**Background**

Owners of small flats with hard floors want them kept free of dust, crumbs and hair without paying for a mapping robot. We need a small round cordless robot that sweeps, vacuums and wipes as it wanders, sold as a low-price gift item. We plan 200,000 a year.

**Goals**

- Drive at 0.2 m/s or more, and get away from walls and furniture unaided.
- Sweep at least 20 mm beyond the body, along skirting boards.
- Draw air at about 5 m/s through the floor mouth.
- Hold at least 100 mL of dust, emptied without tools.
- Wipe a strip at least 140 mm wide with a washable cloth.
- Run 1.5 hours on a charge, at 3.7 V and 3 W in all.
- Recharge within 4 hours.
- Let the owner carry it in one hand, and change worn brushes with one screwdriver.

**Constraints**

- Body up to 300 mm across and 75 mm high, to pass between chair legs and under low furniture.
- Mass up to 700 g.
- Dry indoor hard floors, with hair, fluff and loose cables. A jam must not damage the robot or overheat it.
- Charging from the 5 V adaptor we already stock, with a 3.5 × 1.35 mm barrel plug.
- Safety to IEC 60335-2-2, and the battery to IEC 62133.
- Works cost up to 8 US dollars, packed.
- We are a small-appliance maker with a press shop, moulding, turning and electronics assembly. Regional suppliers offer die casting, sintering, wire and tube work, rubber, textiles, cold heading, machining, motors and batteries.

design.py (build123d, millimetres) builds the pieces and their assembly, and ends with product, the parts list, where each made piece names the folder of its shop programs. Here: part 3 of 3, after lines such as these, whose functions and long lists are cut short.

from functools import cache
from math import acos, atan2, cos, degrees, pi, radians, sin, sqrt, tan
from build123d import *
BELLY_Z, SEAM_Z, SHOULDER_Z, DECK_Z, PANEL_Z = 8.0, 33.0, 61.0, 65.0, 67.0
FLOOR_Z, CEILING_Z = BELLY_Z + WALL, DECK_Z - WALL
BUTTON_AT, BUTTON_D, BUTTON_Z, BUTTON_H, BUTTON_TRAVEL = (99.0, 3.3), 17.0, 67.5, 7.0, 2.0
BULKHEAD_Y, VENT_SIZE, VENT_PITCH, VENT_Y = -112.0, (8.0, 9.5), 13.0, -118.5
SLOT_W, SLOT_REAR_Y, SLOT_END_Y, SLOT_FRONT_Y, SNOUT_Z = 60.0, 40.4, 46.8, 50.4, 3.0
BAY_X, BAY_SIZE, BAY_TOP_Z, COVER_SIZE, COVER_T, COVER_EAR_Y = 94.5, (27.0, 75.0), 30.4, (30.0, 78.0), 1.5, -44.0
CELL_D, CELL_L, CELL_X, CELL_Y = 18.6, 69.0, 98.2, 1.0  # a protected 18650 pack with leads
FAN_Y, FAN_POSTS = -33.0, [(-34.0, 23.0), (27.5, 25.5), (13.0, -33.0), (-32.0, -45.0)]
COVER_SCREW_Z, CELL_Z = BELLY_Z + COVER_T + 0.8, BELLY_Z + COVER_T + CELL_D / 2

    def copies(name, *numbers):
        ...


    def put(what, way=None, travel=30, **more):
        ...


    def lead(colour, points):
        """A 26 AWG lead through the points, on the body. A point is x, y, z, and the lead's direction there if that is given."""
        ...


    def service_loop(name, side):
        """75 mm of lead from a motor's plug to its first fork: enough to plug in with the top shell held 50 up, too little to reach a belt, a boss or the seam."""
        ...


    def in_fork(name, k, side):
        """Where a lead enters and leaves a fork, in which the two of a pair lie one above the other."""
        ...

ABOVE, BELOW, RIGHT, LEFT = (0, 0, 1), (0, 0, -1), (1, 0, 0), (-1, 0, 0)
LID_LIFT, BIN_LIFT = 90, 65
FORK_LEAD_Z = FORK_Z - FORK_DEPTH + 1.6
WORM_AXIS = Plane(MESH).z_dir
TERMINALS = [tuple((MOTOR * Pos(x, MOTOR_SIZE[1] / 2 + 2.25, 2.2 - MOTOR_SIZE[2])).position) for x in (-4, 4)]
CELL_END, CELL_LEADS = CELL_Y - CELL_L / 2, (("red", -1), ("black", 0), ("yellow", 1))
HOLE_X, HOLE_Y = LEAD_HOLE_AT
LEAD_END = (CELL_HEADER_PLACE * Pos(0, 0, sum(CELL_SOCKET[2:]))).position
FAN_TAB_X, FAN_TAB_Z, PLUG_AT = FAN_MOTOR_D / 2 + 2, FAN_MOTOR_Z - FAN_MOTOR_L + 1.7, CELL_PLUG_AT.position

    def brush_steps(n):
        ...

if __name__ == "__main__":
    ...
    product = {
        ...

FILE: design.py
        # Rails: VBAT 3.7 V from the cell by Cell header-1 (3 A; no motor plug fits it), behind a 1.5 A resettable fuse against shorts; VIN 5 V 0.5 A from the charging socket
        # to the linear charger, which reads the cell's thermistor on the yellow lead and charges only from 0 to 45 C.
        # The latching button feeds the motor supervisor; a second press takes its supply away, and both MOSFETs' gates fall: that is the stop.
        # Blower motor 0.43 A (1.8 A stalled): Q1, Header-1, red and white. Drive motor 0.32 A (1.3 A stalled): Q2, Header-2, white and black. They start in turn: 2.1 A at most.
        # The supervisor reads their current on a shunt, and stops both on a jam (over 1.4 A for 2 s), under 3.2 V, or when the charger is plugged in. No brakes or encoders.
        "cables": [
            *[lead(colour, [(CELL_X - 2, CELL_END, CELL_Z + 1.4 * s), (CELL_X - 5.5, CELL_END - 2.6, CELL_Z + 1.4 * s), (PLUG_AT.X + 3.5, CELL_END - 2.4, CELL_Z - 1.5 + 1.6 * s),
                            (PLUG_AT.X, CELL_END + 3, CELL_Z - 3 + 2 * s), (PLUG_AT.X, PLUG_AT.Y - 13, PLUG_AT.Z + 4 + 2.5 * s), (PLUG_AT.X, PLUG_AT.Y - 9, PLUG_AT.Z + 4 + 2.5 * s)]) for colour, s in CELL_LEADS],
            # The cell's lead is drawn out through the bay's roof for plugging in, and its slack goes back into the bay.
            *[lead(colour, [(PLUG_AT.X, PLUG_AT.Y + 12, PLUG_AT.Z + 4 + 2.5 * s), (PLUG_AT.X, 18, PLUG_AT.Z + 4.5 + 2.5 * s, (0, 1, 0.1)), (HOLE_X - 0.5, HOLE_Y - 2.5 * s, BAY_TOP_Z - 2.5, ABOVE),
                            (HOLE_X + 5 + 1.2 * s, HOLE_Y + 1.5 - 2 * s, BAY_TOP_Z + 2.5, (1, 0.3, 0.1)), (LEAD_END.X + 2.5 * s, LEAD_END.Y, LEAD_END.Z, ABOVE)]) for colour, s in CELL_LEADS],
            *[lead(colour, [*service_loop("blower", s), *in_fork("blower", 0, s), (55, -6, FORK_LEAD_Z + 0.7 * s), (54, -25, FORK_LEAD_Z + 0.7 * s), *in_fork("blower", 1, s),
                            (33, FAN_Y + 2 * s, 17), (FAN_TAB_X, FAN_Y + 3 * s, FAN_TAB_Z, LEFT)]) for colour, s in (("red", 1), ("white", -1))],
            # The drive's pair passes 15 under the right belt, between two forks.
            *[lead(colour, [*service_loop("drive", s), *in_fork("drive", 0, s), (50, 20, FORK_LEAD_Z + 0.7 * s), *in_fork("drive", 1, s), *in_fork("drive", 2, s), *in_fork("drive", 3, s),
                            (26.5 + s, 104 - s, 30, ABOVE), (end[0] + 7, end[1] - s, end[2] + 5.5, LEFT), (*end, BELOW)]) for colour, s, end in (("white", 1, TERMINALS[1]), ("black", -1, TERMINALS[0]))],
        ],
        "order": [
            put("Base-1"),
            put("Scraper-1", ABOVE), put("Scraper retainer-1", ABOVE), put(copies("Screw", 1, 2, 3), ABOVE),
            *[step for n in (1, 2) for step in ({"group": f"rear wheel {n}", "steps": [put(f"Rear wheel-{n}"), put(f"Rear wheel pin-{n}", RIGHT)]}, put(f"@rear wheel {n}", BELOW))],
            {"group": "drive motor", "steps": [put(["Drive motor-1", "Drive motor rotor-1"]), put("Worm-1", WORM_AXIS, 15)]},
            {"group": "centre shaft", "steps": [put("Centre shaft-1"), put("Worm wheel-1", ABOVE)]},
            {"group": "axle", "steps": [put("Drive axle-1"), put("Axle pinion-1", RIGHT), put("Drive hub-1", LEFT), put("Drive hub-2", RIGHT), put("Drive tyre-1", LEFT), put("Drive tyre-2", RIGHT)]},
            {"group": "drive unit", "steps": [
                put("Gearbox plate-1"), put("@centre shaft", ABOVE), put("@drive motor", ABOVE), put("Gearbox case-1", ABOVE), put("Motor strap-1", ABOVE), put(copies("Screw", 4, 5), ABOVE),
                put("Take-off gear-1", ABOVE), put("Idler gear-1", ABOVE), put("Idler washer-1", ABOVE), put("Screw-6", ABOVE),
                put("Turret carrier-1", BELOW), put("Crown gear-1", BELOW), put("@axle", BELOW), put("Turret cap-1", BELOW), put(copies("Screw", 7, 8), BELOW)]},
            put("@drive unit", ABOVE, 45), put(copies("Long screw", 1, 2, 3, 4), ABOVE),
            put(copies("Pulley", 1, 2), ABOVE, 40),
            put("Left belt-1", in_place="wound"), put("Right belt-1", in_place="wound"),  # endless belts, stretched on by 9 to 10%
            {"group": "blower", "steps": [put("Volute bottom-1"), put(["Blower motor-1", "Blower motor rotor-1"], BELOW), put(copies("Motor screw", 1, 2), ABOVE), put("Impeller-1", ABOVE), put("Volute top-1", ABOVE)]},
            put("@blower", ABOVE, 40), put(copies("Long screw", 5, 6, 7, 8), ABOVE),
            put("Grille-1", ABOVE, 20),
            {"group": "board", "steps": [put("Board-1"), put(["Switch-1", "Switch plunger-1"], ABOVE), put(["Charging socket-1", "Lamp-1"], ABOVE), put(["Cell header-1", *copies("Header", 1, 2)], BELOW), put("Button-1", ABOVE)]},
            # The cell's lead goes up through the bay's roof. Then one arm holds the top shell 50 above the base, and the other puts in the three plugs.
            put("Cell plug-1", BELOW),
            {"group": "top", "steps": [put("Top shell-1"), put("Handle-1", ABOVE, 15), put("@board", BELOW, 45), put(copies("Screw", 12, 13, 14, 15), BELOW), put(["Cell lead plug-1", *copies("Plug", 1, 2)], BELOW)]},
            put("@top", ABOVE, 60), put(copies("Shell screw", *range(1, 7)), BELOW, 40),
            put("Cell-1", BELOW),
            put("Cell cover-1", path=[[0, -2, 0], [0, 0, -20]], turn={"at": [BAY_X, COVER_SIZE[1] / 2, FLOOR_Z], "axis": RIGHT, "angle": 5}), put("Screw-11", BELOW),
            put(copies("Hook pad", 1, 2), BELOW), put("Mop cloth-1", BELOW),
            brush_steps(1), brush_steps(2), put("@brush 1", BELOW), put("@brush 2", BELOW), put(copies("Screw", 9, 10), BELOW),
            {"group": "filter", "steps": [put("Filter frame-1"), put("Filter sheet-1", BELOW)]},
            {"group": "bin", "steps": [put("Bin-1"), put("@filter", ABOVE), put("Bin cover-1", ABOVE)]},
            put("@bin", ABOVE, 70), put("Lid-1", ABOVE),
        ],
        "show": [
            {"move": {"button": BUTTON_TRAVEL}, "seconds": 0.4}, {"light": True, "seconds": 0.2},
            {"move": {"centre shaft": 720, "turret swivel": 720, "impeller": 5400}, "seconds": 1.8, "steady": True},
            {"move": {"centre shaft": 1080, "impeller": 8100}, "seconds": 0.9, "steady": True},
            {"move": {"centre shaft": 1440, "turret swivel": 1080, "impeller": 10800}, "seconds": 0.9, "steady": True},
            {"move": {"button": 0}, "seconds": 0.3}, {"move": {"lid": LID_LIFT}, "seconds": 0.6}, {"move": {"bin": BIN_LIFT}, "seconds": 0.6},
            {"move": {"lid": 0, "bin": 0}, "seconds": 0.6}, {"move": {"handle": 90}, "seconds": 0.6},
        ],
        "carries": [{"on": ["Bin-1"], "newtons": 1}],
        "spec": {"grams": 594, "size": [None, None, 68], "volts": 3.7, "watts": 3, "run_hours": 1.5,
                 "flows": [{"of": "air", "in": [0, (SLOT_REAR_Y + SLOT_FRONT_Y) / 2, SNOUT_Z + 2], "out": [0, BULKHEAD_Y - 6, SEAM_Z], "bore": 4}]},
    }
